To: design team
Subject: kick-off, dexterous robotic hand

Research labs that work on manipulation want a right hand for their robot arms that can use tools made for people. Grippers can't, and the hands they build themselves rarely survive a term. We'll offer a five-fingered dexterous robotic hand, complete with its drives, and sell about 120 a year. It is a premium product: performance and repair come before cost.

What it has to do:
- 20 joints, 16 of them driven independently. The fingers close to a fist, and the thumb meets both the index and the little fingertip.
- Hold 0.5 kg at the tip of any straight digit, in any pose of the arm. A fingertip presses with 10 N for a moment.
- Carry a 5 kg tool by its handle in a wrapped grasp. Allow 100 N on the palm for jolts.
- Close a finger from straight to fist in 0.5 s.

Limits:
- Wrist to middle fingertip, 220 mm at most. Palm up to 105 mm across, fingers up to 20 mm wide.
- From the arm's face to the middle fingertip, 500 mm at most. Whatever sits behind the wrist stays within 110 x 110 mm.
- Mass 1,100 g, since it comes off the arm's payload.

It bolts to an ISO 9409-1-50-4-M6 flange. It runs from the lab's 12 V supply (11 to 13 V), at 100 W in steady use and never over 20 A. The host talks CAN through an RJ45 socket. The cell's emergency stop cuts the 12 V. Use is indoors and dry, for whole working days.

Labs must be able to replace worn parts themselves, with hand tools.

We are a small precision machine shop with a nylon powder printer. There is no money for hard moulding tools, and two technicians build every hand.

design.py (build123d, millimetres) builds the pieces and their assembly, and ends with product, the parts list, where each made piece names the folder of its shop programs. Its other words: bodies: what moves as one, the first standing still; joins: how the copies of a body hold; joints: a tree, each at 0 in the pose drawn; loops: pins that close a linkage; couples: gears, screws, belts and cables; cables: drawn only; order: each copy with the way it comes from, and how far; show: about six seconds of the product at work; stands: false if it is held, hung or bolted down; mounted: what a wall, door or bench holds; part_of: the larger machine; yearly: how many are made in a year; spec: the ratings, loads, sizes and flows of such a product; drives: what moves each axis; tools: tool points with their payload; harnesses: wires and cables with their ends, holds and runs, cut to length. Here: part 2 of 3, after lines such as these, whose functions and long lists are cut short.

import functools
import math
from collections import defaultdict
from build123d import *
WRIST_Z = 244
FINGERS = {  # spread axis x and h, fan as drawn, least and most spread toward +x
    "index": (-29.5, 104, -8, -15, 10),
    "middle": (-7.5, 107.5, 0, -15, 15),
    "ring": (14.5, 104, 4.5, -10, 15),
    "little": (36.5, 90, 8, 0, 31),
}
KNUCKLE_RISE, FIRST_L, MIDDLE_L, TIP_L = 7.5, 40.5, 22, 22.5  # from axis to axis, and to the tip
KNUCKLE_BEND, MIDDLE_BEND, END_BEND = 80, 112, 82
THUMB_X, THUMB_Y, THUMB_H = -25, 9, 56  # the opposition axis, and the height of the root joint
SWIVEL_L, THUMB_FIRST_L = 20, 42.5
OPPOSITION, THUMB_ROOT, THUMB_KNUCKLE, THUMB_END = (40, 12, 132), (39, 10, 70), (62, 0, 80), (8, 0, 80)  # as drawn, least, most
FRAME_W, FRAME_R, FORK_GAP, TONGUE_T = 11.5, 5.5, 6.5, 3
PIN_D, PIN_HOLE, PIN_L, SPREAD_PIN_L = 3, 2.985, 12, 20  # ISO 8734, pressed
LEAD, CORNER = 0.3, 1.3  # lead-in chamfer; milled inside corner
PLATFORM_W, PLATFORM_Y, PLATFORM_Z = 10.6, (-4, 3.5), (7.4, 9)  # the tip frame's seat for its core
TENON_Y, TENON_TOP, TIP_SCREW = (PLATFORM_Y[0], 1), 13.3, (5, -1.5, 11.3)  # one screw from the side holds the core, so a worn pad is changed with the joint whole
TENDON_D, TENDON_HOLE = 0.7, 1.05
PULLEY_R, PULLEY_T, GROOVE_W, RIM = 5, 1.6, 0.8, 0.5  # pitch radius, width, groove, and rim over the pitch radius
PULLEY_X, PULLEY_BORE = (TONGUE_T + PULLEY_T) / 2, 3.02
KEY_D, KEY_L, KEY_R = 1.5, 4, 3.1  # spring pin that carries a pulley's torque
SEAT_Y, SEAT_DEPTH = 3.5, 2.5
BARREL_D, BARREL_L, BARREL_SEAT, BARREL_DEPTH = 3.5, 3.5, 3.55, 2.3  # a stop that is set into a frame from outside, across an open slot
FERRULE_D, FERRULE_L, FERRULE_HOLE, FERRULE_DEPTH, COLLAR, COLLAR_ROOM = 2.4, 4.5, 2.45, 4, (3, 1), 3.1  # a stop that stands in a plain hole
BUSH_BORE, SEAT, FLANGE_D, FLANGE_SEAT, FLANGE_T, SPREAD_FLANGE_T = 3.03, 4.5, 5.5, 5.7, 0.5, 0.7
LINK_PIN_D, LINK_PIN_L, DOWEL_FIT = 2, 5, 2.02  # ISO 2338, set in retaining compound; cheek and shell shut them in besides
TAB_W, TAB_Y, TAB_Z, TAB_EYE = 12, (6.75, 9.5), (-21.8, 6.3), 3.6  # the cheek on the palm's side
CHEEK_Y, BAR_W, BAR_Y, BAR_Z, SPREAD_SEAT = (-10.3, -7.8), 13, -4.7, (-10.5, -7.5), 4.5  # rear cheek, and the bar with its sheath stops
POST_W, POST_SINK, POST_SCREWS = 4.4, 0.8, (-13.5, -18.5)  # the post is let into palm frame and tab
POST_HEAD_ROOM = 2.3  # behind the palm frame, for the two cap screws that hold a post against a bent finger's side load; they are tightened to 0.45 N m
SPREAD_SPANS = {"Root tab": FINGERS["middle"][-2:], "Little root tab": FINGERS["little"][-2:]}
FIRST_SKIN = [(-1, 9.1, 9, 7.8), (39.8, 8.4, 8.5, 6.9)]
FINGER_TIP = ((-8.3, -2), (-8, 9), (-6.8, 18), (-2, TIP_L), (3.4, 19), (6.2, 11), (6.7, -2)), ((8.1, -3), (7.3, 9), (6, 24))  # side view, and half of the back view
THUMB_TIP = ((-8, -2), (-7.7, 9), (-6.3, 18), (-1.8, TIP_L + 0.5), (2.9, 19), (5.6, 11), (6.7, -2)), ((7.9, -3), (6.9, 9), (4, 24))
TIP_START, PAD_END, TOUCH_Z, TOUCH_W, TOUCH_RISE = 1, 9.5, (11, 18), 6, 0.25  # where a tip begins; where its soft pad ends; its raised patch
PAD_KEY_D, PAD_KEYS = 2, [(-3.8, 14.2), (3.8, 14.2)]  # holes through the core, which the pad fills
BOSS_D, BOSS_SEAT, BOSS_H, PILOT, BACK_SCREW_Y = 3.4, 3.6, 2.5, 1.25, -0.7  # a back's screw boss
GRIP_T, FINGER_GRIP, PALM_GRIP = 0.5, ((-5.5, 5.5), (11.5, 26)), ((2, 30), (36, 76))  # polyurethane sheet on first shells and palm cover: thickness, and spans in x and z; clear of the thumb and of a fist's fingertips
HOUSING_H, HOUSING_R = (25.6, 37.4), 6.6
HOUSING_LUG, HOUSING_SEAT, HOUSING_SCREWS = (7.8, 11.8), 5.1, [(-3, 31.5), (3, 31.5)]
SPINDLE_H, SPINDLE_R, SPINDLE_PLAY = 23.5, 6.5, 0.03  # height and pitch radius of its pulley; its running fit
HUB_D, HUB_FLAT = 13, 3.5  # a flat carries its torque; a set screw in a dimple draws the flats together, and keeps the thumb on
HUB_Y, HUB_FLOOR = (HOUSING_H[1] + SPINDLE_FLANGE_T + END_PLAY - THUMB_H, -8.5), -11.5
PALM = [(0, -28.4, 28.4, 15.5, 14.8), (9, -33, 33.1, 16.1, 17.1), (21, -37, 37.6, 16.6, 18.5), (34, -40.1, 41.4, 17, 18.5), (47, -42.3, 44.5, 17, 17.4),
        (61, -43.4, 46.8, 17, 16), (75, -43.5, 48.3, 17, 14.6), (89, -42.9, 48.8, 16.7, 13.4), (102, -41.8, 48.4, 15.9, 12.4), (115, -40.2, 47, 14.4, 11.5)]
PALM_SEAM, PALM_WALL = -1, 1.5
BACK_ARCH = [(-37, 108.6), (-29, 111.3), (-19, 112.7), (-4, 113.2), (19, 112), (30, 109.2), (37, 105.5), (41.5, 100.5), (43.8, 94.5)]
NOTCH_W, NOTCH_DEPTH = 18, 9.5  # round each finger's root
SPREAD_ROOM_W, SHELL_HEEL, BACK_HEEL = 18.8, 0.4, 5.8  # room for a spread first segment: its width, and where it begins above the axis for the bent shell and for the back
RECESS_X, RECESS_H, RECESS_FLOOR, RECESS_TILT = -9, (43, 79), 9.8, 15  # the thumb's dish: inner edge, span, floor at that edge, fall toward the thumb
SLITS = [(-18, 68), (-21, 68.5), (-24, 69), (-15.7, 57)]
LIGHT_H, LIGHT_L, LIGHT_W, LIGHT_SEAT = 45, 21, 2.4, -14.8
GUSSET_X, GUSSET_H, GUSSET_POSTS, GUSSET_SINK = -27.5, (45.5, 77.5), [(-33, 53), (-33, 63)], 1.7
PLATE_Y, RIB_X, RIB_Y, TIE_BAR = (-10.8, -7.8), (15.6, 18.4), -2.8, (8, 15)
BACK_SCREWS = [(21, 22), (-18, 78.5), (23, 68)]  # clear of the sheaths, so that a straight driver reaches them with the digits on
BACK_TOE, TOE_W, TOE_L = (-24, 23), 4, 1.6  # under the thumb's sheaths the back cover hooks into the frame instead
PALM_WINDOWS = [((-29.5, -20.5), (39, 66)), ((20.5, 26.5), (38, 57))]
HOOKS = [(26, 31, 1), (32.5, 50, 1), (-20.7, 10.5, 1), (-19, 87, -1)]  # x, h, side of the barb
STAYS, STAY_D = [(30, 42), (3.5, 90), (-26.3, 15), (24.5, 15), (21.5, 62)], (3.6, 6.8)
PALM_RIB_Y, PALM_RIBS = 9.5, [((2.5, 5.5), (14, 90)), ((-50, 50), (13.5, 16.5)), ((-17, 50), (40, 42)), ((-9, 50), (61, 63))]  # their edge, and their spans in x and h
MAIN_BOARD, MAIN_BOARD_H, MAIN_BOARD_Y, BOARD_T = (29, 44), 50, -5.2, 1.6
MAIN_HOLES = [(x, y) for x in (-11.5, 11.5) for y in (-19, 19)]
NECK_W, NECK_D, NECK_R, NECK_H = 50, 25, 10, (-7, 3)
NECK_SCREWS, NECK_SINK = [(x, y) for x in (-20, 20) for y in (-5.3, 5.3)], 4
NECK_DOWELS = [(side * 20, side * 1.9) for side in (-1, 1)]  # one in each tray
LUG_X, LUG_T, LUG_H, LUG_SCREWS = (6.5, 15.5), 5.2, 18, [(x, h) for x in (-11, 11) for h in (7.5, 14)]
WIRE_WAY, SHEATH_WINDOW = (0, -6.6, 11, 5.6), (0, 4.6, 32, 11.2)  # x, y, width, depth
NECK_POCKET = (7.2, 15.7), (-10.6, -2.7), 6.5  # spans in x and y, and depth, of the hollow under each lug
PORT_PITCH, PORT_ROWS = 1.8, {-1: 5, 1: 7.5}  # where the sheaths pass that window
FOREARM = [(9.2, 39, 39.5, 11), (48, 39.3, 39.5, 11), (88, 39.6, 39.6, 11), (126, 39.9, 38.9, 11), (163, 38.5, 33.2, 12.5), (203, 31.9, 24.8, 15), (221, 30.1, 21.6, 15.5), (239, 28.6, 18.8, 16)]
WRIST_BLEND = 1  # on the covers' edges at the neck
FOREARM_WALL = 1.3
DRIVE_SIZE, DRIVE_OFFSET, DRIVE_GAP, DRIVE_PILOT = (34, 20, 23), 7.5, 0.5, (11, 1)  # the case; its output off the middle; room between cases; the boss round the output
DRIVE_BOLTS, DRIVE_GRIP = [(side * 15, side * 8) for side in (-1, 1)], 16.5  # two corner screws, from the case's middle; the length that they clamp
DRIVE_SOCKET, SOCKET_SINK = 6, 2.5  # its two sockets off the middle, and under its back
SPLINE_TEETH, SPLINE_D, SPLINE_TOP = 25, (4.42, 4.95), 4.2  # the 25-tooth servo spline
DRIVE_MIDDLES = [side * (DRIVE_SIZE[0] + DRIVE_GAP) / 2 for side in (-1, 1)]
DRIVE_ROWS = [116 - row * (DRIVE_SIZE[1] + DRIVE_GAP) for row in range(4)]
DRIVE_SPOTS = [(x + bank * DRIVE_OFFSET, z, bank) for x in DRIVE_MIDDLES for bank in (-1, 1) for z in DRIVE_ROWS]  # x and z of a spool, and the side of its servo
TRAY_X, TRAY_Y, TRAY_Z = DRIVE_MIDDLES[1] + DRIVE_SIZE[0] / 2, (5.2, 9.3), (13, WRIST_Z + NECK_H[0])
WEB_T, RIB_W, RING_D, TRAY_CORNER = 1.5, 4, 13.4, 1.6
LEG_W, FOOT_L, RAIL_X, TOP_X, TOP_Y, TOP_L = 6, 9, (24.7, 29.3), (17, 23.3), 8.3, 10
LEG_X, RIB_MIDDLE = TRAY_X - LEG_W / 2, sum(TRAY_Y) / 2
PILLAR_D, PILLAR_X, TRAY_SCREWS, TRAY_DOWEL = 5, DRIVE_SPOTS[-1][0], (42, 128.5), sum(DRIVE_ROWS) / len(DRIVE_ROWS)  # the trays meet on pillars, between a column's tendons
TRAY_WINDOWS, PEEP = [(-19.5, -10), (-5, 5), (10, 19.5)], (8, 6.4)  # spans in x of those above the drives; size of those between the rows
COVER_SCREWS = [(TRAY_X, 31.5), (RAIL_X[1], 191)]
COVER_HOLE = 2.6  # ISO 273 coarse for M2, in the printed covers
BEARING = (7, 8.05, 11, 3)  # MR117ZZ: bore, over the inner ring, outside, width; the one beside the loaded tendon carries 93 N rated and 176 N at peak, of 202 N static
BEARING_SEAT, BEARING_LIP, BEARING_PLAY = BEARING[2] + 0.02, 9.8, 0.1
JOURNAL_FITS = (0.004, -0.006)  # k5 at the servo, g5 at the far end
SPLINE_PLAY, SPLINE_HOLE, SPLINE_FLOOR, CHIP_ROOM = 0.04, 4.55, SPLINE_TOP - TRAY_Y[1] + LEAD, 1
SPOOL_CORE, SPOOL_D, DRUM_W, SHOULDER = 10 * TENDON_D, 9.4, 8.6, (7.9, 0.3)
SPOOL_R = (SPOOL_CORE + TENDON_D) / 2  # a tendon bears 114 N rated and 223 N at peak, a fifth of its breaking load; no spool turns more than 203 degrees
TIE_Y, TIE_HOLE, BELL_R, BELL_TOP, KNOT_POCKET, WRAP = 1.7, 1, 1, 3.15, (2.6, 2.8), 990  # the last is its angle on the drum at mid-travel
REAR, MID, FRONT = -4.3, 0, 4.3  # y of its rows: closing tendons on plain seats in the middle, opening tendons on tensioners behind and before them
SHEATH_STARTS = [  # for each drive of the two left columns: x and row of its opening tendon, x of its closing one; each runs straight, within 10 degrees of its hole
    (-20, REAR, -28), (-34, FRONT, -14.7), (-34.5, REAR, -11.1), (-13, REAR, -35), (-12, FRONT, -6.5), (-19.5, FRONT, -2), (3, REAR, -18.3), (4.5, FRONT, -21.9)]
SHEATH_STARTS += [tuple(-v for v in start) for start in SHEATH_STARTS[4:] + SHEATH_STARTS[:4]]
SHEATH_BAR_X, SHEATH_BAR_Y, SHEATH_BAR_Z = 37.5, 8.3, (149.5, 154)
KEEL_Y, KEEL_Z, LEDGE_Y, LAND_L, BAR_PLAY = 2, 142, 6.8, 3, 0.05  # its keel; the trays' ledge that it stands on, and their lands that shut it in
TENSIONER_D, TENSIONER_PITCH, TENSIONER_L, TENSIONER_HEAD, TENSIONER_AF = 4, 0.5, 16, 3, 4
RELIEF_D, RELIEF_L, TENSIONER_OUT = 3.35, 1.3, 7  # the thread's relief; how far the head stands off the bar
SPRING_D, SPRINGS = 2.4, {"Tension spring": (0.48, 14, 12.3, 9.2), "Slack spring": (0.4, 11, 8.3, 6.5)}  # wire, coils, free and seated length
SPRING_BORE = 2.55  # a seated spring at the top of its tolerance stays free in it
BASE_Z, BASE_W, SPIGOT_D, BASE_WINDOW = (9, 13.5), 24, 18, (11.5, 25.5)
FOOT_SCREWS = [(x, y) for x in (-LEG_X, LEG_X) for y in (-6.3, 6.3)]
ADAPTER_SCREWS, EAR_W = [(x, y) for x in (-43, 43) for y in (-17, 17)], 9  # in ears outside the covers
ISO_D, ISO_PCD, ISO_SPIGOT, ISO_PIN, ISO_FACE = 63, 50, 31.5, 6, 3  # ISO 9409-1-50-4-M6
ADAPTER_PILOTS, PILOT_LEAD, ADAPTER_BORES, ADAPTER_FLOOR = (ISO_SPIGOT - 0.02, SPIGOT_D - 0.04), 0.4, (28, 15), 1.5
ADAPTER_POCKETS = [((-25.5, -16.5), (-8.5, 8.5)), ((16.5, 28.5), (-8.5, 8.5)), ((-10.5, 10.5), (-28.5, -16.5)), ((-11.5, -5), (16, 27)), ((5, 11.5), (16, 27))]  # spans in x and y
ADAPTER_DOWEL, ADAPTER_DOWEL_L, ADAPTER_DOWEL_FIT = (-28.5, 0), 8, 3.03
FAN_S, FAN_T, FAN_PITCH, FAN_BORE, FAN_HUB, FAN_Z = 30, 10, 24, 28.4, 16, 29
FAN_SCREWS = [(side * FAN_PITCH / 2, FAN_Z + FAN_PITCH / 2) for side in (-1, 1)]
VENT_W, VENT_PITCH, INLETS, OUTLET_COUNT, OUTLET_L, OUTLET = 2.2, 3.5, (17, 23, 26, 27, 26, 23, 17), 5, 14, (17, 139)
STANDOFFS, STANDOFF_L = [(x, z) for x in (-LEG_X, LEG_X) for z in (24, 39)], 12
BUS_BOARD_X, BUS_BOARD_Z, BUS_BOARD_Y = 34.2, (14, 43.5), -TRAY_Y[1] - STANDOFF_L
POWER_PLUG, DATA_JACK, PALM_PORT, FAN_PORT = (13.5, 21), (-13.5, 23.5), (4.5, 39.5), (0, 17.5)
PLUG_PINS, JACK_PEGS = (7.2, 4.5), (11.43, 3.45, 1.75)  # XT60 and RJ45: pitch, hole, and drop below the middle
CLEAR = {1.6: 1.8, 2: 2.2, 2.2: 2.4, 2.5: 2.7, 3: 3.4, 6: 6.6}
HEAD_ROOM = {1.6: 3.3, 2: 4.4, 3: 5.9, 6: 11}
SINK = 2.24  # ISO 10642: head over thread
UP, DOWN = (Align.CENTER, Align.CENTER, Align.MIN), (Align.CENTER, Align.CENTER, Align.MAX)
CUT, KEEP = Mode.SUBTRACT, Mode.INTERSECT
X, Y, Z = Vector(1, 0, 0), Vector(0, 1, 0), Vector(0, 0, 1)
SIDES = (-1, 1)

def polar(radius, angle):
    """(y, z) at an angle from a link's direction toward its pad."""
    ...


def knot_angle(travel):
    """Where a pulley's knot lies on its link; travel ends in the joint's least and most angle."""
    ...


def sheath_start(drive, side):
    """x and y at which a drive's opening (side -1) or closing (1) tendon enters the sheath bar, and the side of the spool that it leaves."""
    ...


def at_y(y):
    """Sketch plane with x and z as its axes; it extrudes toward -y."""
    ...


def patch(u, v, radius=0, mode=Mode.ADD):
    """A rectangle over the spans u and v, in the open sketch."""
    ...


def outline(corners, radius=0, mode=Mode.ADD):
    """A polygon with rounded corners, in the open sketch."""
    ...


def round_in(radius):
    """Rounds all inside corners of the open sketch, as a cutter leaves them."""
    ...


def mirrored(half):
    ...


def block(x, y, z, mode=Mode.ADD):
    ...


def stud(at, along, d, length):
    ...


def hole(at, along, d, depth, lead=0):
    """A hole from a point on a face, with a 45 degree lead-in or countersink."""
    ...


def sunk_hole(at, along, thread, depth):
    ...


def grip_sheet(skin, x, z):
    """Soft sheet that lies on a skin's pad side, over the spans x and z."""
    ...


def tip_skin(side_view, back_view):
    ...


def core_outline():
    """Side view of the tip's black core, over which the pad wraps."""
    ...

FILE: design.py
def tip_core(views, drilled=True):
    with BuildPart() as core:
        add(tip_skin(*views))
        extrude(core_outline(), amount=12, both=True, mode=KEEP)
        with BuildSketch(Plane.YZ):  # room for the fork
            outline([(-7, 0), (4.6, 0), (4.6, PLATFORM_Z[0]), (-7, PLATFORM_Z[0])])
        extrude(amount=FRAME_W / 2 + 0.2, both=True, mode=CUT)
        with BuildSketch():
            outline(mirrored([(6.55, -7), (6.55, 4.2), (5.9, 5.6)]))
        extrude(amount=4.2, mode=CUT)
        with BuildSketch(Plane.YZ):  # mitre for the joint's travel
            outline([(-0.5, 0.9), (9, 3.9), (9, 0.9)])
        extrude(amount=12, both=True, mode=CUT)
        block((-PLATFORM_W / 2 - 0.1, PLATFORM_W / 2 + 0.1), (PLATFORM_Y[0] - 0.1, PLATFORM_Y[1] + 0.1), (4, PLATFORM_Z[1]), CUT)
        with BuildSketch(Plane.YZ.offset(TONGUE_T / 2)):  # mortise; the screw draws one of its walls onto the tenon
            patch((TENON_Y[0] - 0.1, TENON_Y[1] + 0.1), (4, TENON_TOP + 0.2), 1.5)
            outline([(TENON_Y[1], PLATFORM_Z[1]), (TENON_Y[1] + CORNER + 0.1, PLATFORM_Z[1]), (TENON_Y[1], PLATFORM_Z[1] + CORNER + 0.1)])
        extrude(amount=-TONGUE_T - 0.2, mode=CUT)
        for x, z in PAD_KEYS:
            hole((x, -9, z), Y, PAD_KEY_D, 18)
        if drilled:
            hole(TIP_SCREW, -X, CLEAR[1.6], TIP_SCREW[0])
            hole(TIP_SCREW, X, HEAD_ROOM[1.6], FRAME_R)
    return core.part


def tip_pad(views):
    """Silicone, moulded over the core."""
    with BuildPart() as touch:
        with BuildSketch(at_y(10)):
            patch((-TOUCH_W / 2, TOUCH_W / 2), TOUCH_Z, 1.5)
        extrude(amount=8)
        add(Pos(0, TOUCH_RISE, 0) * tip_skin(*views), mode=KEEP)
    with BuildPart() as room:
        extrude(core_outline(), amount=12, both=True)
        for x, z in PAD_KEYS:
            hole((x, -9, z), Y, PAD_KEY_D, 18)
    with BuildPart() as pad:
        add(tip_skin(*views))
        add(touch.part)
        add(room.part, mode=CUT)
    return pad.part


def make_tip_core():
    return tip_core(FINGER_TIP)


def make_tip_pad():
    return tip_pad(FINGER_TIP)


def make_thumb_core():
    return tip_core(THUMB_TIP)


def make_thumb_pad():
    return tip_pad(THUMB_TIP)


# ---------------------------------------------------------------- palm


def half_section(z, x0, x1, seam, depth, flank, crown, full, past=0.0):
    """Half of a section, from the seam out to y = depth: two rounded flanks and a crowned face, which meet in a soft crease."""
    way = math.copysign(1, depth)
    crease = depth - way * crown
    edges = [Edge.make_bezier((x0 + flank, crease, z), ((x0 + x1) / 2, depth + way * crown, z), (x1 - flank, crease, z))]
    for x, inward in ((x0, 1), (x1, -1)):
        edges.append(Edge.make_bezier((x, seam, z), (x, seam + full * (crease - seam), z),
                                      (x + inward * flank * (1 - full), crease - way * 0.2 * full * flank, z), (x + inward * flank, crease, z)))
        if past:
            edges.append(Edge.make_line((x, seam, z), (x, seam - way * past, z)))
    edges.append(Edge.make_line((x0, seam - way * past, z), (x1, seam - way * past, z)))
    return Face(Wire(edges))


@functools.cache
def palm_skin(side, wall=0.0):
    """The back (side -1) or the palm (1) as a solid; with a wall, the room inside it."""
    flank, crown, full = (13.5, 1.6, 0.7) if side < 0 else (10, 1, 0.62)
    with BuildPart() as skin:
        loft([half_section(h, x0 + 1.05 * wall, x1 - 1.05 * wall, PALM_SEAM, side * ((back if side < 0 else front) - wall), flank - wall, crown, full, wall) for h, x0, x1, back, front in PALM])
    return skin.part


def rim_of(skin, end):
    """The curved edges at the lower (0) or upper (-1) end of a skin."""
    return skin.faces().sort_by(Axis.Z)[end].edges().filter_by(lambda edge: edge.bounding_box().size.Y > 0.1)


def back_outline(inset):
    """The back cover from behind: its upper edge arches over the knuckles."""
    with BuildSketch(Plane.XZ) as view:
        with BuildLine():
            arch = Spline([(x - inset * max(x - 15, 0) / 29, h - inset * min((50 - x) / 20, 1)) for x, h in BACK_ARCH])
            Polyline(arch @ 1, (46.8, 90.4 - inset), (55, 90.4 - inset), (55, inset or -1), (-50, inset or -1), (-50, 106.8 - inset), (-39.5, 106.8 - inset), arch @ 0)
        make_face()
    return view.sketch


def neck_opening(z):
    with BuildSketch(Plane.XY.offset(z)) as opening:
        RectangleRounded(NECK_W + 0.4, NECK_D + 0.4, NECK_R + 0.2)
    return opening.sketch


def light_outline(margin):
    with Locations((0, LIGHT_H)):
        SlotOverall(LIGHT_L + 2 * margin, LIGHT_W + 2 * margin, rotation=90)


def spread_room(heel):
    """The room that the first segments need at both stops of their spread, in the open sketch."""
    for name, (x, h, *_) in FINGERS.items():
        for angle in SPREAD_SPANS["Little root tab" if name == "little" else "Root tab"]:
            with Locations(Pos(x, h) * Rot(0, 0, -angle)):
                patch((-SPREAD_ROOM_W / 2, SPREAD_ROOM_W / 2), (heel, FIRST_L))


def make_back_cover():
    with BuildPart() as room:
        extrude(back_outline(PALM_WALL), amount=30, both=True)
        block((-50, 55), (-11.6, 5), (60, 120))
        add(palm_skin(-1, PALM_WALL), mode=KEEP)
        for x, h in BACK_SCREWS:
            hole((x, PLATE_Y[0], h), -Y, 6.2, 10)
        with BuildSketch(at_y(LIGHT_SEAT)):
            light_outline(2.5)
        extrude(amount=5, mode=CUT)
    with BuildPart() as cover:
        add(palm_skin(-1))
        fillet(rim_of(cover.part, 0), WRIST_BLEND)
        extrude(back_outline(0), amount=30, both=True, mode=KEEP)
        add(room.part, mode=CUT)
        extrude(neck_opening(-1), amount=NECK_H[1] + 1.3, mode=CUT)
        with BuildSketch(Plane.XZ):
            spread_room(BACK_HEEL)
        extrude(amount=FIRST_SKIN[0][2] + LEAD, mode=CUT)
        with BuildSketch(at_y(LIGHT_SEAT)):
            light_outline(0.1)
        extrude(amount=5, mode=CUT)
        for x, h in BACK_SCREWS:
            hole((x, PLATE_Y[0], h), -Y, 3, 3.5)  # for a heat-set insert M2
        with BuildSketch(at_y(PLATE_Y[0])):  # clears the heads of the fingers' screws, also while the toe is hooked in
            with Locations([(x, h + (sum(POST_SCREWS) + TOE_L) / 2) for x, h, *_ in FINGERS.values()]):
                SlotCenterToCenter(POST_SCREWS[0] - POST_SCREWS[1] + TOE_L, HEAD_ROOM[2], rotation=90)
        extrude(amount=POST_HEAD_ROOM, mode=CUT)
        x, h = BACK_TOE
        root = min(point.Y for point, _ in palm_skin(-1).find_intersection_points(Axis((x - TOE_W / 2, 0, h - 2.5), Y))) + 0.4
        with BuildSketch(Plane.YZ.offset(x)):
            outline([(root, h), (PLATE_Y[1], h), (PLATE_Y[1], h + TOE_L / 2), (PLATE_Y[1] + LEAD, h + TOE_L), (PLATE_Y[1] + 2, h + TOE_L), (PLATE_Y[1] + 2, h - 2.5), (root, h - 2.5)])
            patch((root, PLATE_Y[0]), (h, h + 2))
        extrude(amount=TOE_W / 2, both=True)
    return cover.part


def make_light_strip():
    with BuildPart() as strip:
        with BuildSketch(at_y(-9)):
            light_outline(0)
        extrude(amount=8)
        with BuildSketch(at_y(LIGHT_SEAT)):
            light_outline(1.8)
        extrude(amount=-1)
        block((-LIGHT_W, LIGHT_W), (PLATE_Y[0], 0), (0, LIGHT_H - LIGHT_L / 2 + 1), CUT)  # passes the palm lead's socket while the cover's toe is hooked in
    return strip.part


@functools.cache
def dish(wall):
    """The hollow in which the thumb swings; with a wall, what it takes from the room inside."""
    with BuildPart() as hollow:
        for rise, grow in ((0, 0), (22, 6.5)):
            floor = Plane(Pos(RECESS_X, RECESS_FLOOR, 0) * Rot(0, 0, RECESS_TILT) * at_y(rise - wall).location)
            with BuildSketch(floor):
                patch((-70, wall + 1.8 * grow), (RECESS_H[0] - wall - grow, RECESS_H[1] + wall + grow), 11 + wall + grow)
        loft(ruled=True)
        fillet(hollow.faces().sort_by(Axis.Y, reverse=False).filter_by(lambda f: abs(f.normal_at().dot(floor.z_dir)) > 0.999)[0].edges(), 2 + wall)
    return hollow.part


def palm_outline(inset):
    with BuildSketch(Plane.XZ) as view:
        outline([(-50, inset or -1), (55, inset or -1), (55, 88.4 - inset), (36, 88.4 - inset), (36, 103.8 - inset), (-50, 103.8 - inset)], 2)
    return view.sketch


def dish_rim(solid):
    """The edges on which the dish's wall meets the palm's face."""
    skin = palm_skin(1).shell()
    return [e for e in solid.edges() if all(skin.distance_to(e @ t) < 0.01 and dish(0).distance_to(e @ t) < 0.01 for t in (0.1, 0.9))]


@functools.cache
def palm_shell():
    """Palm cover and thumb gusset, before they are parted."""
    with BuildPart() as room:
        add(palm_skin(1, PALM_WALL))
        extrude(palm_outline(PALM_WALL), amount=30, both=True, mode=KEEP)
        add(dish(PALM_WALL), mode=CUT)
    with BuildPart() as shell:
        add(palm_skin(1))
        extrude(palm_outline(0), amount=30, both=True, mode=KEEP)
        add(dish(0), mode=CUT)
        fillet(dish_rim(shell.part), 1.5)
        fillet(rim_of(shell.part, 0), WRIST_BLEND)
        add(room.part, mode=CUT)
        with BuildSketch(Plane.XY.offset(HOUSING_H[1])):  # way of the swivel's hub
            with Locations((THUMB_X, THUMB_Y - 5)):
                SlotCenterToCenter(10, HUB_D + 1, rotation=90)
        extrude(amount=THUMB_H + FRAME_R + 0.5 - HOUSING_H[1], mode=CUT)
        with Locations(Pos(THUMB_X, THUMB_Y, THUMB_H) * Rot(0, 0, -OPPOSITION[1])):  # and of its arm, laid flat
            block((-SWIVEL_L, 0), (-FRAME_W / 2 - 0.5, 0), (HUB_Y[1] - 1.5, FRAME_R + 0.5), CUT)
    return shell.part


def palm_face(x, h):
    """y in the middle of the palm's wall."""
    return max(point.Y for point, _ in palm_shell().find_intersection_points(Axis((x, 0, h), Y))) - PALM_WALL * 0.7


def make_palm_cover():
    with BuildPart() as ribs:  # they bridge the main board and the sheaths from post to post
        for x, h in PALM_RIBS:
            block(x, (PALM_RIB_Y, 20), h)
        block((THUMB_X, THUMB_X + HOUSING_LUG[1]), (THUMB_Y + HOUSING_R, 20), (HOUSING_H[0], HOUSING_H[0] + 3))  # this pad rests on the thumb's housing
        add(palm_skin(1, PALM_WALL / 2), mode=KEEP)
        add(dish(PALM_WALL * 0.8), mode=CUT)
    with BuildPart() as cover:
        add(palm_shell())
        add(ribs.part)
        block((-50, GUSSET_X), (-5, 9), GUSSET_H, CUT)  # the gusset's seam lies behind the thumb
        extrude(neck_opening(-1), amount=NECK_H[1] + 1.3, mode=CUT)
        with BuildSketch(Plane.XZ):
            for x, h, *_ in FINGERS.values():
                patch((x - NOTCH_W / 2 - 0.4 * (x > 30), x + NOTCH_W / 2 - 1.5 * (x > 30)), (h - NOTCH_DEPTH, h + 30), 3)
            spread_room(SHELL_HEEL)
            with Locations(SLITS):
                SlotOverall(8, 1.2, rotation=78)
        extrude(amount=30, both=True, mode=CUT)
        for x, h, *_ in FINGERS.values():
            block((x - TAB_W / 2 - 0.2, x + TAB_W / 2 + 0.2), (-5, TAB_Y[1] + 0.2), (h + TAB_Z[0] - 0.2, h), CUT)
        for x, h, side in HOOKS:  # catches that reach through the palm frame; their sloped backs let go at a firm pull
            root, catch = palm_face(x - side * 0.9, h), PLATE_Y[0] + 0.03
            with BuildSketch(Plane.XY.offset(h)):
                outline([(x + side * u, v) for u, v in ((-2.6, root), (0.8, root), (0.8, catch), (1.5, catch - 0.35), (1.5, catch - 0.6), (0.6, catch - 1.9), (-0.7, catch - 1.9))])
            extrude(amount=2, both=True)
        for x, h in STAYS:  # posts that lead a grasp's load into the frame
            with Locations(Plane((x, PLATE_Y[1], h), z_dir=Y)):
                Cone(STAY_D[0] / 2, STAY_D[1] / 2, min(palm_face(x + side * STAY_D[1] / 2, h - 1) + 0.5 for side in SIDES) - PLATE_Y[1], align=UP)
            stud((x, PLATE_Y[1], h), -Y, 2, 2)
    return cover.part


def make_palm_grip():
    return grip_sheet(palm_skin(1), *PALM_GRIP)


def make_thumb_gusset():
    """The dish's floor behind the thumb; parted off so that the palm cover comes away with the thumb in place."""
    with BuildPart() as gusset:
        add(palm_shell())
        block((-50, GUSSET_X - 0.15), (-5, 9), (GUSSET_H[0] + 0.15, GUSSET_H[1] - 0.15), KEEP)
        for x, h in GUSSET_POSTS:
            stud((x, PLATE_Y[1], h), Y, 4.6, palm_face(x, h) - PLATE_Y[1])
            hole((x, PLATE_Y[1], h), Y, 1.7, 6)
    return gusset.part


def make_palm_frame():
    """A ribbed plate under the back cover; it carries the digits, the main board and the covers."""
    back, face = PLATE_Y
    roots = [(x, h + BAR_Z[0] - 0.3) for x, h, *_ in FINGERS.values()]
    (_, index), (_, middle), (_, ring), (_, little) = roots
    with BuildPart() as frame:
        with BuildSketch(at_y(face)):
            outline([(-22.8, NECK_H[1]), (22.8, NECK_H[1]), (32, 26), (39, 54), (41, little), (23, little), (23, ring), (6, ring),
                     (3, middle), (-18, middle), (-21, index), (-35.5, index), (-37.5, 58), (-35, 36), (-30.3, 19.5)], 2)
            outline(mirrored([(6.5, TIE_BAR[1]), (6.5, 26), (7.6, 28), (7.6, 35), (14, 35), (14, 65), (7.6, 65), (7.6, 73)]), 1.6, CUT)  # window for the board's parts and its lead
            patch((-5.8, 5.8), (-5, TIE_BAR[0]), 1.6, CUT)
            for side in SIDES:  # slots for the lead's cable tie
                patch((side * 1.8, side * 5), (TIE_BAR[0] + 1.4, TIE_BAR[1] - 1.4), 1.55, CUT)
            for x, h, side in HOOKS:
                patch((x - side * 2.4, x + side * 0.9), (h - 3.6, h + 3.6), 1.55, CUT)
            x, h = BACK_TOE
            patch((x - TOE_W / 2 - 0.8, x + TOE_W / 2 + 0.8), (h - TOE_L - 3.4, h + 0.3), 1.55, CUT)
            for window in PALM_WINDOWS:
                patch(*window, 2.5, CUT)
        extrude(amount=face - back)
        for side in SIDES:
            block((side * RIB_X[0], side * RIB_X[1]), (face, RIB_Y), (NECK_H[1], 68))
        for x, h in MAIN_HOLES:
            stud((x, face, MAIN_BOARD_H + h), Y, 4.6, MAIN_BOARD_Y - BOARD_T - face)
            block((x, math.copysign(RIB_X[0], x)), (face, MAIN_BOARD_Y - BOARD_T), (MAIN_BOARD_H + h - 2.3, MAIN_BOARD_H + h + 2.3))
            hole((x, back, MAIN_BOARD_H + h), Y, 2, 5)
        for x, h, *_ in FINGERS.values():  # a seat that squares each finger's post
            with BuildSketch(at_y(face)):
                with Locations((x, h + POST_SCREWS[0])):
                    SlotCenterToCenter(2 * (POST_SCREWS[0] - POST_SCREWS[1]), POST_W + 0.04, rotation=90)
                patch((x - BAR_W / 2, x + BAR_W / 2), (h + BAR_Z[0] - 2, h), 1.55)
            extrude(amount=POST_SINK, mode=CUT)
            for z in POST_SCREWS:
                hole((x, back, h + z), Y, CLEAR[2], face - back)
        for x, h in LUG_SCREWS + [(THUMB_X + x, h) for x, h in HOUSING_SCREWS]:
            sunk_hole((x, back, h), Y, 2.5, face - back)
        for x, h in GUSSET_POSTS:
            hole((x, back, h), Y, CLEAR[2.2], face - back)
            hole((x, back, h), Y, HEAD_ROOM[2], GUSSET_SINK)
        for x, h in STAYS + BACK_SCREWS:
            hole((x, back, h), Y, CLEAR[2], face - back)
    return frame.part


def make_main_board():
    with BuildPart() as board:
        with BuildSketch():
            RectangleRounded(*MAIN_BOARD, 2)
            with Locations(MAIN_HOLES):
                Circle(CLEAR[2] / 2, mode=CUT)
        extrude(amount=BOARD_T)
    return board.part


def make_neck():
    """Joins the trays to the palm frame; the sheaths slide through one window, and the palm lead passes the other."""
    low, high = NECK_H
    with BuildPart() as neck:
        with BuildSketch(Plane.XY.offset(low)):
            RectangleRounded(NECK_W, NECK_D, NECK_R)
            for x, y, wide, deep in (WIRE_WAY, SHEATH_WINDOW):
                with Locations((x, y)):
                    RectangleRounded(wide, deep, 1.6, mode=CUT)
        extrude(amount=high - low)
        with BuildSketch(Plane.XY.offset(low)):
            for side in SIDES:
                patch([side * x for x in NECK_POCKET[0]], NECK_POCKET[1], 1.6)
        extrude(amount=NECK_POCKET[2], mode=CUT)
        for side in SIDES:
            block((side * LUG_X[0], side * LUG_X[1]), (PLATE_Y[1], PLATE_Y[1] + LUG_T), (high, LUG_H))
        for x, h in LUG_SCREWS:
            hole((x, PLATE_Y[1], h), Y, 2.5, LUG_T)
        for spot in NECK_SCREWS:
            hole((*spot, high), -Z, CLEAR[3], high - low)
            hole((*spot, high), -Z, HEAD_ROOM[3], NECK_SINK)
        for spot in NECK_DOWELS:
            hole((*spot, low), Z, DOWEL_FIT, 4, LEAD)
    return neck.part


# ---------------------------------------------------------------- forearm


@functools.cache
def forearm_skin(side, wall=0.0):
    with BuildPart() as skin:
        loft([half_section(z - (wall if k == 0 else 0), wall - half, half - wall, 0, side * (depth - wall), flank - wall, 1.3, 0.72, wall) for k, (z, half, depth, flank) in enumerate(FOREARM)])
    return skin.part


def forearm_cover(side):
    low, top = FOREARM[0][0], FOREARM[-1][0]
    spots = [(way, (way * x, side * RIB_MIDDLE, z)) for way in SIDES for x, z in COVER_SCREWS]
    with BuildPart() as room:
        add(forearm_skin(side, FOREARM_WALL))
        block((-50, 50), (-50, 50), (low + FOREARM_WALL, top - FOREARM_WALL), KEEP)
        for way, spot in spots:
            hole(spot, X * way, 7, 15)
    with BuildPart() as cover:
        add(forearm_skin(side))
        fillet(rim_of(cover.part, -1), WRIST_BLEND)
        add(room.part, mode=CUT)
        extrude(neck_opening(top - 3), amount=4, mode=CUT)
        for way, spot in spots:
            hole(spot, X * way, COVER_HOLE, 15)
            hole(Vector(spot) + X * way * 2, X * way, HEAD_ROOM[2], 15)
        with BuildSketch(Plane.YZ):
            with Locations((side * OUTLET[0], OUTLET[1])), GridLocations(0, VENT_PITCH, 1, OUTLET_COUNT):
                SlotOverall(OUTLET_L, VENT_W)
        extrude(amount=50, both=True, mode=CUT)
        hole((0, 0, low - 1), Z, ISO_D - 1, FOREARM_WALL + 2)  # the adapter closes the floor; the base plate's ears pass the flanks
        reach = ADAPTER_SCREWS[-1][1] + EAR_W / 2
        block((-50, 50), (-reach, reach), (0, BASE_Z[1] + 0.3), CUT)
    return cover.part


def make_forearm_front():
    with BuildPart() as cover:
        with BuildSketch(at_y(TRAY_Y[1] + FAN_T + 0.3)):  # the duct from the inlet to the fan
            with Locations((0, FAN_Z)):
                Circle(FAN_BORE / 2 + 1)
                Circle(FAN_BORE / 2, mode=CUT)
        extrude(amount=-25)
        for x, z in FAN_SCREWS:
            hole((x, TRAY_Y[1] + FAN_T, z), Y, HEAD_ROOM[3] + 1.5, 3)
        add(forearm_skin(1, FOREARM_WALL / 2), mode=KEEP)
        add(forearm_cover(1))
        with BuildSketch(at_y(30)):
            for k, length in enumerate(INLETS):
                with Locations((0, FAN_Z + (k - len(INLETS) // 2) * VENT_PITCH)):
                    SlotOverall(length, VENT_W)
        extrude(amount=-15, mode=CUT)
    return cover.part


def make_forearm_back():
    with BuildPart() as cover:
        add(forearm_cover(-1))
        with BuildSketch(at_y(-30)):
            with Locations(POWER_PLUG):
                RectangleRounded(17, 9.6, 1)
            with Locations(DATA_JACK):
                RectangleRounded(17, 17.6, 1)
        extrude(amount=15, mode=CUT)
    return cover.part


def tray_edge():
    """Outer edge of a tray's leg, side and rail, from the foot to the neck."""
    low, top = TRAY_Z
    return [(TRAY_X, low), (TRAY_X, DRIVE_ROWS[0] + 11), (RAIL_X[1], KEEL_Z - 5), (RAIL_X[1], top - 42), (TOP_X[1], top - TOP_L), (TOP_X[1], top)]


def make_drive_tray():
    """Half of the forearm's frame: a ribbed web with a bearing seat for every spool and eight servos on its flat face, two legs, and two rails that rise to the neck."""
    (low, top), (inner, face), (bar_low, bar_high) = TRAY_Z, TRAY_Y, SHEATH_BAR_Z
    sill, shoulder = FAN_SCREWS[0][1] - 3, PILLAR_X - PILLAR_D / 2 - 0.5
    side_rib = [*tray_edge(), (TOP_X[0], top), (TOP_X[0], top - TOP_L), (TOP_X[0] + 3, top - TOP_L - 6), (RAIL_X[0], top - 43), (RAIL_X[0], KEEL_Z - 5), (shoulder, TRAY_SCREWS[1] + 1),
                (shoulder, DRIVE_ROWS[0]), (TRAY_X - RIB_W, DRIVE_ROWS[0]), (TRAY_X - RIB_W, DRIVE_ROWS[-1]), (shoulder, DRIVE_ROWS[-1]), (shoulder, TRAY_SCREWS[0] - 2),
                (TRAY_X - LEG_W, sill - 6), (TRAY_X - LEG_W, low)]
    bolts = [(x + u, z + v) for x in DRIVE_MIDDLES for z in DRIVE_ROWS for u, v in DRIVE_BOLTS]
    with BuildPart() as tray:
        with BuildSketch(at_y(face)):
            for side in SIDES:
                outline([(side * x, z) for x, z in side_rib])
                patch((side * shoulder, side * TRAY_X), DRIVE_ROWS[1:3])
            with Locations([spot[:2] for spot in DRIVE_SPOTS]):
                Circle(RING_D / 2)
            with Locations([(x, z) for x in DRIVE_MIDDLES for z in DRIVE_ROWS]):
                Rectangle(2 * DRIVE_OFFSET, RIB_W)
            for above, below in zip(DRIVE_ROWS, DRIVE_ROWS[1:]):  # diagonals, which take the servos' inner screws
                SlotCenterPoint((0, (above + below) / 2), (DRIVE_MIDDLES[1] - DRIVE_OFFSET, above), RIB_W + 0.2)
            lone = [(x, z) for x, z in bolts if abs(x) < RIB_W and not DRIVE_ROWS[-1] < z < DRIVE_ROWS[0]]
            for at, wide in [(at, RIB_W) for at in lone] + [(at, RIB_W + 1.5) for at in FAN_SCREWS]:  # each of these bosses grows from the nearest seat
                seat = min((spot[:2] for spot in DRIVE_SPOTS), key=lambda spot: math.dist(spot, at))
                SlotCenterPoint((Vector(seat) + Vector(at)) / 2, at, wide)
            round_in(TRAY_CORNER)
        extrude(amount=face - inner)
        with BuildSketch(at_y(face)):
            outline(mirrored([(TRAY_X, sill), *tray_edge()[1:3], (RAIL_X[1], bar_low)]))
            with Locations((0, FAN_Z)):
                Circle(FAN_BORE / 2 - 1, mode=CUT)
            for span in TRAY_WINDOWS:
                patch(span, (DRIVE_ROWS[0] + 11, bar_low - LAND_L - 1), 3, CUT)
            with Locations([(x, (above + below) / 2) for x in DRIVE_MIDDLES for above, below in zip(DRIVE_ROWS, DRIVE_ROWS[1:])]):
                SlotOverall(*PEEP, mode=CUT)
        extrude(amount=WEB_T)
        with BuildSketch(at_y(face)):  # the ledge
            patch((-RAIL_X[1], RAIL_X[1]), (bar_low - LAND_L, bar_low))
        extrude(amount=face - LEDGE_Y)
        for side in SIDES:
            for span in ((bar_low - 2 * LAND_L, bar_low), (bar_high + BAR_PLAY, bar_high + LAND_L)):
                block([side * x for x in RAIL_X], (KEEL_Y, inner), span)
            block((side * (TRAY_X - LEG_W), side * TRAY_X), (KEEL_Y, inner), (low, low + FOOT_L))
            block([side * x for x in RAIL_X], (inner - WEB_T, inner), [COVER_SCREWS[1][1] + way * RIB_W for way in SIDES])  # makes up for the cover screw's hole
            block([side * x for x in TOP_X], (0, inner), (top - TOP_L, top))
            for z in (*TRAY_SCREWS, TRAY_DOWEL):
                stud((side * PILLAR_X, 0, z), Y, PILLAR_D, inner)
                hole((side * PILLAR_X, 0, z), Y, DOWEL_FIT if z == TRAY_DOWEL else CLEAR[2] if side > 0 else 2, face)
            for x, z in COVER_SCREWS:
                hole((side * x, RIB_MIDDLE, z), -X * side, 2, LEG_W + 1)
        block((-TRAY_X, TRAY_X), (TOP_Y, face), (top - TOP_L / 2, top), CUT)
        for x, z, bank in DRIVE_SPOTS:  # a servo's pilot shares the bore of its spool's near bearing; a far bearing stops on a lip
            if bank > 0:
                hole((x, face, z), -Y, BEARING_SEAT, face - inner, LEAD)
            else:
                hole((x, inner, z), Y, BEARING_SEAT, BEARING[3] + BEARING_PLAY, LEAD)
                hole((x, inner, z), Y, BEARING_LIP, face - inner)
        for thread, spots in ((2, bolts + STANDOFFS), (3, FAN_SCREWS)):
            for x, z in spots:
                hole((x, face, z), -Y, thread, face - inner)
        for spots, z, along, d, depth in ((NECK_SCREWS, top, -Z, 3, 7.8), (NECK_DOWELS, top, -Z, DOWEL_FIT, 4), (FOOT_SCREWS, low, Z, 3, 7.5)):
            for x, y in spots:
                if y > 0:
                    hole((x, y, z), along, d, depth)
    return tray.part


def spring_room(at, length, kind):
    """A bore in which a ferrule slides on its spring, and the way of the tendon under it. The sheath's liner runs on through both."""
    hole(at, -Z, SPRING_BORE, FERRULE_L + SPRINGS[kind][-1])
    hole(Vector(at) - Z * length, Z, TENDON_HOLE, length, 0.2)

def make_sheath_bar():
    """The sheaths press it onto the trays' ledges. The rails pass its notches, and their lands shut it in by flange and keel."""
    low, high = SHEATH_BAR_Z
    with BuildPart() as bar:
        with BuildSketch(Plane.XY.offset(low)):
            RectangleRounded(2 * SHEATH_BAR_X, 2 * SHEATH_BAR_Y, 3)
            for way in SIDES:
                for side in SIDES:
                    patch((way * (RAIL_X[0] - TRAY_CORNER), way * (RAIL_X[1] + BAR_PLAY)), (side * (TRAY_Y[0] - CORNER), side * 2 * SHEATH_BAR_Y), CORNER, CUT)
        extrude(amount=high - low)
        block((-SHEATH_BAR_X, SHEATH_BAR_X), (BAR_PLAY - KEEL_Y, KEEL_Y - BAR_PLAY), (KEEL_Z, low))
        for opening, row, closing in SHEATH_STARTS:
            hole((opening, row, high), -Z, TENSIONER_D, high - low)
            spring_room((closing, MID, high), high - KEEL_Z, "Slack spring")
    return bar.part


def make_tensioner():
    """Hollow screw under an opening sheath's ferrule. Once the drive has bedded the knots against the joint's stops, it is backed out until the ferrule's collar seats, and half a flat more: that is 20 N.
    Its fine thread locks itself, and wicking thread locker secures it. One spanner reaches the front row from the front, and the rear row from behind."""
    with BuildPart() as screw:
        stud((0, 0, -RELIEF_L), -Z, TENSIONER_D, TENSIONER_L - RELIEF_L)
        chamfer(screw.edges().sort_by(Axis.Z)[0], LEAD)
        Cylinder(RELIEF_D / 2, RELIEF_L, align=DOWN)
        with BuildSketch():
            RegularPolygon(TENSIONER_AF / 2, 6, major_radius=False)
        extrude(amount=TENSIONER_HEAD)
        spring_room((0, 0, TENSIONER_HEAD), TENSIONER_HEAD + TENSIONER_L, "Tension spring")
    return screw.part


def make_spring(kind):
    wire, *_, length = SPRINGS[kind]
    with BuildPart() as spring:
        Cylinder(SPRING_D / 2, length, align=UP)
        Cylinder(SPRING_D / 2 - wire, length, align=UP, mode=CUT)
    return spring.part


def spline_outline(play=0.0):
    return [polar(SPLINE_D[k % 2] / 2 + play, 180 * k / SPLINE_TEETH) for k in range(2 * SPLINE_TEETH)]


def spool_end(side):
    """Outline of the end at the servo (side -1) or the far one (1), from the journal to the rim."""
    journal, shoulder, end = (BEARING[0] + JOURNAL_FITS[side > 0]) / 2, TRAY_Y[0], TRAY_Y[0] + BEARING[3]
    half = [(journal - LEAD, end), (journal, end - LEAD), (journal, shoulder), (SHOULDER[0] / 2, shoulder), (SHOULDER[0] / 2, shoulder - SHOULDER[1]), (SPOOL_D / 2, shoulder - SHOULDER[1])]
    return [(radius, side * z) for radius, z in half]


def make_spool():
    """About its middle. Both tendons wind outward from there, so the running turns stay clear of knots and mouths."""
    rim = [*spool_end(-1), *reversed(spool_end(1))]
    end = rim[0][1]
    with BuildPart() as spool:
        with BuildSketch(Plane.XZ):
            outline([(0, end), *rim, (0, -end)])
            patch((SPOOL_CORE / 2, SPOOL_D), (-DRUM_W / 2, DRUM_W / 2), mode=CUT)
        revolve(axis=Axis.Z)
        with BuildSketch(Plane.XY.offset(end)):
            outline(spline_outline(SPLINE_PLAY))
        extrude(amount=SPLINE_FLOOR - end, mode=CUT)
        hole((0, 0, end), Z, SPLINE_HOLE, SPLINE_FLOOR - end + CHIP_ROOM)
        for z in (-TIE_Y, TIE_Y):
            hole((0, -SPOOL_CORE / 2, z), Y, *KNOT_POCKET)
            with BuildSketch(Plane.XY.offset(z)):
                patch((0, TIE_HOLE / 2), (-SPOOL_D, SPOOL_D))
                patch((0, TIE_HOLE / 2 + BELL_R), (BELL_TOP - BELL_R, SPOOL_D))
                with Locations((TIE_HOLE / 2 + BELL_R, BELL_TOP - BELL_R)):
                    Circle(BELL_R, mode=CUT)
            revolve(axis=Axis((0, 0, z), Y), mode=CUT)
    return spool.part


def make_bus_board():
    """Its y is the height z."""
    with BuildPart() as board:
        with BuildSketch():
            patch((-BUS_BOARD_X, BUS_BOARD_X), BUS_BOARD_Z, 1.5)
            with Locations(STANDOFFS):
                Circle(CLEAR[2] / 2, mode=CUT)
            for (x, y), (pitch, d, drop) in ((POWER_PLUG, (*PLUG_PINS, 0)), (DATA_JACK, JACK_PEGS)):
                with Locations((x, y - drop)), GridLocations(pitch, 0, 2, 1):
                    Circle(d / 2, mode=CUT)
        extrude(amount=BOARD_T)
    return board.part


def ears(roots):
    """Four ears that run from these points to the adapter's screws, blended into the open sketch."""
    for root, end in zip(roots, ADAPTER_SCREWS):
        SlotCenterPoint((Vector(root) + Vector(end)) / 2, end, EAR_W)
    round_in(5.2)


def make_base_plate():
    low, high = BASE_Z
    with BuildPart() as base:
        with BuildSketch(Plane.XY.offset(low)):
            Rectangle(2 * TRAY_X + 6, BASE_W)
            ears(FOOT_SCREWS)
            for side in SIDES:
                patch([side * x for x in BASE_WINDOW], (-SPIGOT_D / 2, SPIGOT_D / 2), 3, CUT)
        extrude(amount=high - low)
        block((-50, 50), (-TRAY_Y[1] - 0.03, TRAY_Y[1] + 0.03), (TRAY_Z[0], high), CUT)  # groove that squares the trays
        hole((0, 0, low), Z, SPIGOT_D, high - low, 0.5)
        for spot in FOOT_SCREWS:
            sunk_hole((*spot, low), Z, 3, high - low)
        for spot in ADAPTER_SCREWS:
            hole((*spot, low), Z, CLEAR[3], high - low)
        hole((*ADAPTER_DOWEL, low), Z, PIN_HOLE, high - low, LEAD)
    return base.part


def make_arm_adapter():
    """Tool side of ISO 9409-1-50-4-M6. It goes on the arm first; the hand is then screwed to its ears from the hand's side, whatever the arm's wrist is like."""
    top, bolts = BASE_Z[0], [polar(ISO_PCD / 2, angle) for angle in (225, 315, 135, 45)]
    with BuildPart() as adapter:
        with BuildSketch(Plane.XY.offset(ISO_FACE)):
            Circle(ISO_D / 2)
            ears([(x, 0.8 * y) for x, y in bolts])
        extrude(amount=top - ISO_FACE)
        with BuildSketch(Plane.XY.offset(top)):
            for x, y in ADAPTER_POCKETS:
                patch(x, y, 3)
        extrude(amount=ISO_FACE + ADAPTER_FLOOR - top, mode=CUT)
        stud((0, 0, 0), Z, ADAPTER_PILOTS[0], ISO_FACE)
        stud((0, 0, top), Z, ADAPTER_PILOTS[1], 2.5)
        rims = adapter.edges().filter_by(GeomType.CIRCLE).group_by(Axis.Z)
        chamfer(rims[0] + rims[-1], PILOT_LEAD)
        for d, depth in zip(ADAPTER_BORES, (top - ADAPTER_FLOOR, top + 3)):
            hole((0, 0, 0), Z, d, depth)
        hole((0, ISO_PCD / 2, ISO_FACE), Z, ISO_PIN, top, LEAD)
        hole((*ADAPTER_DOWEL, top), -Z, ADAPTER_DOWEL_FIT, top, LEAD)
        for spot in bolts:  # their heads stand beside the base plate
            hole((*spot, top), -Z, CLEAR[6], top)
            hole((*spot, top), -Z, HEAD_ROOM[6], 2)
        for spot in ADAPTER_SCREWS:
            hole((*spot, ISO_FACE), Z, 3, top)
    return adapter.part


# ---------------------------------------------------------------- bought parts


def make_drive_case():
    """Coreless motor, steel spur gears, absolute encoder on the output, and driver in an aluminium case. Its face is at z = 0, its output on the z axis."""
    long, wide, high = DRIVE_SIZE
    with BuildPart() as case:
        with Locations((-DRIVE_OFFSET, 0, 0)):
            Box(long, wide, high, align=DOWN)
            chamfer(case.edges().filter_by(lambda edge: edge.center().Z < -1), 0.8)
            for x, y in DRIVE_BOLTS:
                hole((x, y, 0), -Z, CLEAR[2], high)
                hole((x, y, -DRIVE_GRIP), -Z, HEAD_ROOM[2] + 0.6, high)
            block((-6.5, 6.5), (-wide, wide), (-high, SOCKET_SINK - high), CUT)
            for y in (-DRIVE_SOCKET, DRIVE_SOCKET):  # JST EH sockets
                block((-4.85, 4.85), (y - 2, y + 2), (-high, SOCKET_SINK + 4.6 - high), CUT)
        stud((0, 0, 0), Z, *DRIVE_PILOT)
        hole((0, 0, DRIVE_PILOT[1]), -Z, BEARING_LIP, 0.4)
        hole((0, 0, DRIVE_PILOT[1]), -Z, 6.1, 4)
    return case.part


def make_drive_output():
    with BuildPart() as output:
        stud((0, 0, 0.5), -Z, 6, 3.5)
        with BuildSketch():
            outline(spline_outline())
        extrude(amount=SPLINE_TOP)
        hole((0, 0, SPLINE_TOP), -Z, 2.5, 6)
    return output.part


def make_inner_ring():
    bore, over, _, width = BEARING
    with BuildPart() as ring:
        stud((0, 0, 0), Z, over, width)
        hole((0, 0, 0), Z, bore, width, 0.1)
    return ring.part


def make_outer_ring():
    """Balls and shields are part of this ring."""
    _, over, outside, width = BEARING
    with BuildPart() as ring:
        stud((0, 0, 0), Z, outside, width)
        hole((0, 0, 0), Z, over + 0.1, width)
    return ring.part


def make_pin(d, length, bore=0):
    with BuildPart() as pin:
        Cylinder(d / 2, length, align=UP)
        chamfer(pin.edges().filter_by(GeomType.CIRCLE), d / 10)
        if bore:
            Cylinder(bore / 2, length, align=UP, mode=CUT)
            block((0, d), (-d / 15, d / 15), (0, length), CUT)
    return pin.part


def make_hardened_pin(length):
    with BuildPart() as pin:
        stud((0, 0, 0.5), Z, PIN_D, length - 0.5)
        fillet(pin.edges().sort_by(Axis.Z)[-1], 0.08 * PIN_D)
        Cone(PIN_D / 2 - 0.5 * math.tan(math.radians(15)), PIN_D / 2, 0.5, align=UP)
    return pin.part


def make_screw(d, length, head, height):
    """Cap or pan screw; the head bears on z = 0."""
    with BuildPart() as screw:
        Cylinder(head / 2, height, align=UP)
        chamfer(screw.edges().sort_by(Axis.Z)[-1], d / 8)
        Cylinder(d / 2, length, align=DOWN)
        chamfer(screw.edges().sort_by(Axis.Z)[0], d / 8)
        with BuildSketch(Plane.XY.offset(height)):
            RegularPolygon(0.42 * d, 6, major_radius=False)
        extrude(amount=-0.55 * height, mode=CUT)
    return screw.part


def make_tapping_screw(d, length):
    with BuildPart() as screw:
        Cylinder(0.95 * d, 0.83 * d, align=UP)
        fillet(screw.edges().sort_by(Axis.Z)[-1], 0.35 * d)
        stud((0, 0, 0), -Z, d, length - 0.8 * d)
        with Locations((0, 0, -length)):
            Cone(0.1 * d, d / 2, 0.8 * d, align=UP)
        with BuildSketch(Plane.XY.offset(0.83 * d)), PolarLocations(0, 2, angular_range=180):
            Rectangle(d, 0.22 * d)
        extrude(amount=-0.5 * d, mode=CUT)
    return screw.part


def make_sunk_screw(d, length):
    with BuildPart() as screw:
        Cone(d / 2, SINK * d / 2, (SINK - 1) * d / 2, align=DOWN)
        Cylinder(d / 2, length, align=DOWN)
        chamfer(screw.edges().sort_by(Axis.Z)[0], d / 10)
        with BuildSketch():
            RegularPolygon(d / 3, 6, major_radius=False)
        extrude(amount=-0.44 * d, mode=CUT)
    return screw.part


def make_set_screw(d, length):
    with BuildPart() as screw:
        Cylinder(d / 2, length, align=DOWN)
        chamfer(screw.edges().sort_by(Axis.Z)[0], LEAD)
        with BuildSketch():
            RegularPolygon(0.26 * d, 6, major_radius=False)
        extrude(amount=-0.4 * length, mode=CUT)
    return screw.part


def make_insert():
    with BuildPart() as insert:
        stud((0, 0, 0), -Z, 3, 3)
        hole((0, 0, 0), -Z, 2, 3)
    return insert.part


def make_standoff():
    with BuildPart() as standoff:
        with BuildSketch():
            RegularPolygon(2, 6, major_radius=False, rotation=30)
        extrude(amount=STANDOFF_L)
        Cylinder(1, 3, align=DOWN)
        hole((0, 0, STANDOFF_L), -Z, 2, 3.5)
    return standoff.part


def make_fan_frame():
    """The air leaves between its struts at z = 0."""
    with BuildPart() as frame:
        with BuildSketch():
            RectangleRounded(FAN_S, FAN_S, 2.5)
            Circle(FAN_BORE / 2, mode=CUT)
            with GridLocations(FAN_PITCH, FAN_PITCH, 2, 2):
                Circle(CLEAR[3] / 2, mode=CUT)
        extrude(amount=FAN_T)
        with BuildSketch():
            Circle(FAN_HUB / 2)
            with PolarLocations(0, 2, angular_range=180):
                Rectangle(FAN_S, 1.2)
        extrude(amount=1)
    return frame.part


def make_fan_rotor():
    with BuildPart() as rotor:
        with Locations((0, 0, FAN_T / 2 + 0.5)):
            Cylinder(FAN_HUB / 2, FAN_T - 1.8)
            with PolarLocations(10.4, 7):
                Box(6.2, 8, 0.6, rotation=(50, 0, 0))
    return rotor.part


def make_power_plug():
    """Upright XT60 plug."""
    with BuildPart() as plug:
        with BuildSketch():
            outline([(-7.8, -1.6), (-5.3, -4.1), (7.8, -4.1), (7.8, 4.1), (-5.3, 4.1), (-7.8, 1.6)])
        extrude(amount=15.5)
        with BuildSketch(Plane.XY.offset(15.5)):
            outline([(-6.9, -1.2), (-4.9, -3.2), (6.9, -3.2), (6.9, 3.2), (-4.9, 3.2), (-6.9, 1.2)])
            with GridLocations(PLUG_PINS[0], 0, 2, 1):
                Circle(1.75, mode=CUT)
        extrude(amount=-8, mode=CUT)
        for side in SIDES:  # solder tails
            stud((side * PLUG_PINS[0] / 2, 0, 0), -Z, PLUG_PINS[1] - 0.2, 4)
    return plug.part


def make_data_jack():
    """Upright RJ45 jack; the mouth is that of IEC 60603-7."""
    with BuildPart() as jack:
        Box(15.6, 16.4, 15.5, align=UP)
        with BuildSketch(Plane.XY.offset(15.5)):
            outline(mirrored([(2.05, -6), (2.05, -4.5), (3.1, -4.5), (3.1, -2.5), (5.95, -2.5), (5.95, 4.4)]))
        extrude(amount=-12, mode=CUT)
    return jack.part


# ---------------------------------------------------------------- places, joints, tendons and the order of assembly

PLACES, BODIES = defaultdict(list), defaultdict(list, frame=[])
JOINS, JOINTS, LOOPS, COUPLES, DRIVES, CABLES, TOOLS = [], [], [], [], [], [], []
HAND = Pos(0, 0, WRIST_Z)
FIXED = Location()
PORTS = ["thumb root", "thumb knuckle", "thumb end", "thumb opposition", *[f"{finger} {joint}" for finger in FINGERS for joint in ("bend", "spread", "knuckle")]]  # across the neck
DRIVEN = ["thumb root", "thumb opposition", "thumb knuckle", "thumb end", "index knuckle", "index spread", "index bend", "middle bend",  # in the order of DRIVE_SPOTS: the joints
          "middle knuckle", "middle spread", "ring spread", "ring bend", "ring knuckle", "little knuckle", "little spread", "little bend"]  # with the longest levers have the shortest lines
TRAVELS = {"thumb opposition": OPPOSITION, "thumb root": THUMB_ROOT, "thumb knuckle": THUMB_KNUCKLE, "thumb end": THUMB_END,
           **{f"{name} {joint}": travel for name, root in FINGERS.items() for joint, travel in (("spread", root[2:]), ("knuckle", (0, 0, KNUCKLE_BEND)), ("bend", (0, 0, MIDDLE_BEND)))}}


def port_x(name):
    """Where a joint's sheaths pass the neck."""
    return (PORTS.index(name) - (len(PORTS) - 1) / 2) * PORT_PITCH


def pitch_radius(name):
    return SPINDLE_R if name == "thumb opposition" else PULLEY_R


def spool_ratio(name):
    """Degrees of a spool about y for one of its joint."""
    return sheath_start(DRIVEN.index(name), 1)[2] * pitch_radius(name) / SPOOL_R


def spool_turn(name):
    """Angle of a spool's bell mouths as drawn; at mid-travel they point up."""
    drawn, least, most = TRAVELS[name]
    return spool_ratio(name) * (drawn - (least + most) / 2)


def numbers(vector):
    return [round(v, 6) for v in vector]


def spot(frame, at):
    return numbers((frame * Pos(*at)).position)


def heading(frame, along):
    return numbers(((frame * Pos(*along)).position - frame.position).normalized())


def aimed(at, along):
    return Location(Plane(at, z_dir=along))


def put(piece, place, body="frame", *joins):
    """Places a copy on a body, and gives its name. joins: (other copy, how)."""
    PLACES[piece].append(place)
    name = f"{piece}-{len(PLACES[piece])}"
    BODIES[body].append(name)
    JOINS.extend([name, other, how] for other, how in joins)
    return name


def step(copies, frame=None, way=None, travel=15):
    copies = [copies] if isinstance(copies, str) else list(copies)
    return {"put": copies, "from": heading(frame, way), "travel": travel} if way else {"put": copies}


def group(name, steps, frame, way, travel=20):
    return [{"group": name, "steps": steps}, step("@" + name, frame, way, travel)]


class Link:
    """A body with its frame piece, and the steps that fit it out on the bench."""

    def __init__(self, piece, place, body):
        self.place, self.body = place, body
        self.name = put(piece, place, body)
        self.steps = [step(self.name)]

    def fit(self, piece, at, way, how=None, travel=15):
        name = put(piece, self.place * at, self.body, *([(self.name, how)] if how else []))
        self.steps.append(step(name, self.place, way, travel))
        return name

    def bush(self, piece, at, out):
        self.fit(piece, aimed(at, out), out, "press")

    def fork(self, z, pulley_side):
        for side in SIDES:
            self.bush("Short bush" if side == pulley_side else "Long bush", (side * FRAME_W / 2, 0, z), X * side)

    def pulley(self, side, travel):
        knot = knot_angle(travel)
        pulley = self.fit("Pulley", Pos(side * PULLEY_X, 0, 0) * Rot(-knot, 0, 180) * Plane.YZ.location, X * side)
        pin = self.fit("Drive pin", aimed((side * (PULLEY_X + PULLEY_T / 2), *polar(KEY_R, knot - 90)), -X * side), X * side, "press")
        JOINS.append([pin, pulley, "press"])

    def barrels(self, x, solid):
        for side in SIDES:
            self.fit("Sheath stop", Location(Plane((x, side * FRAME_R, sum(solid) / 2), Z, Y * side)), Y * side, "glue")

    def ferrule(self, at):
        self.fit("Ferrule", aimed(at, -Z), -Z, "glue", 22)

    def back(self, piece, boss):
        """The steps that screw a back on."""
        return [step(put(piece, self.place, self.body), self.place, -Y),
                step(put("Back screw", self.place * aimed((boss[0], BACK_SCREW_Y, boss[1]), Y), self.body), self.place, Y)]

    def pin(self, piece="Joint pin", at=(FRAME_W / 2 + FLANGE_T - PIN_L, 0, 0), way=X):
        """The step that pins this link into the fork before it."""
        return step(put(piece, self.place * aimed(at, way), self.body, (self.name, "press")), self.place, way, 24)

    def point(self, at, along=Z):
        return [self.body, spot(self.place, at), heading(self.place, along)]


def fixed_point(at, along=Z, frame=FIXED):
    return ["frame", spot(frame, at), heading(frame, along)]


def hinge(name, parent, child, axis, travel):
    """axis: a frame on the parent whose z points along it; the child turns from z toward y."""
    drawn, least, most = travel
    JOINTS.append({"name": name, "type": "hinge", "on": parent.body, "moves": child.body, "at": spot(axis, (0, 0, 0)), "axis": heading(axis, -X), "range": [least - drawn, most - drawn]})


def stops(x, y, wall, joint, depth=SEAT_DEPTH):
    """A pair of sheath stops in a wall: x, y, and the z of mouth, floor and exit, counted from the joint that they serve."""
    return x, y, wall[0] - joint, wall[0] + depth - joint, wall[1] - joint


def barrel_stops(x, solid, joint):
    return stops(x, SEAT_Y, [(sum(solid) + side * BARREL_D) / 2 for side in SIDES], joint, BARREL_DEPTH)


def ferrule_stops(x, y, face):
    return stops(x, y, (face - COLLAR[1], face + FERRULE_L), 0, FERRULE_DEPTH)


def ferrule_z(row):
    """The face on which a ferrule of the sheath bar bears."""
    return SHEATH_BAR_Z[1] + (row != MID) * (TENSIONER_OUT + TENSIONER_HEAD)


def bare_tendon(name, hand, entry):
    """From the knot in its pocket, round its half of the drum, and from that side of it straight to the sheath bar."""
    x, z, _ = DRIVE_SPOTS[DRIVEN.index(name)]
    wrap, body, mouth = WRAP + hand * spool_turn(name), f"{name} spool", Pos(x, -hand * TIE_Y, z) * Rot(0, spool_turn(name), 0)
    tied = [[body, spot(mouth, (0, 0, out)), heading(mouth, Z)] for out in (KNOT_POCKET[1] - SPOOL_CORE / 2, BELL_TOP - BELL_R)]
    *turns, last = [mouth * Rot(0, -hand * angle, 0) * Pos(0, -hand * TENDON_D * angle / 360, SPOOL_R) for angle in (30 + (wrap - 30) * k / 14 for k in range(15))]
    return [*tied, *[fixed_point((0, 0, 0), -X * hand, turn) for turn in turns], *[fixed_point(at, entry - last.position) for at in (last.position, entry)]]
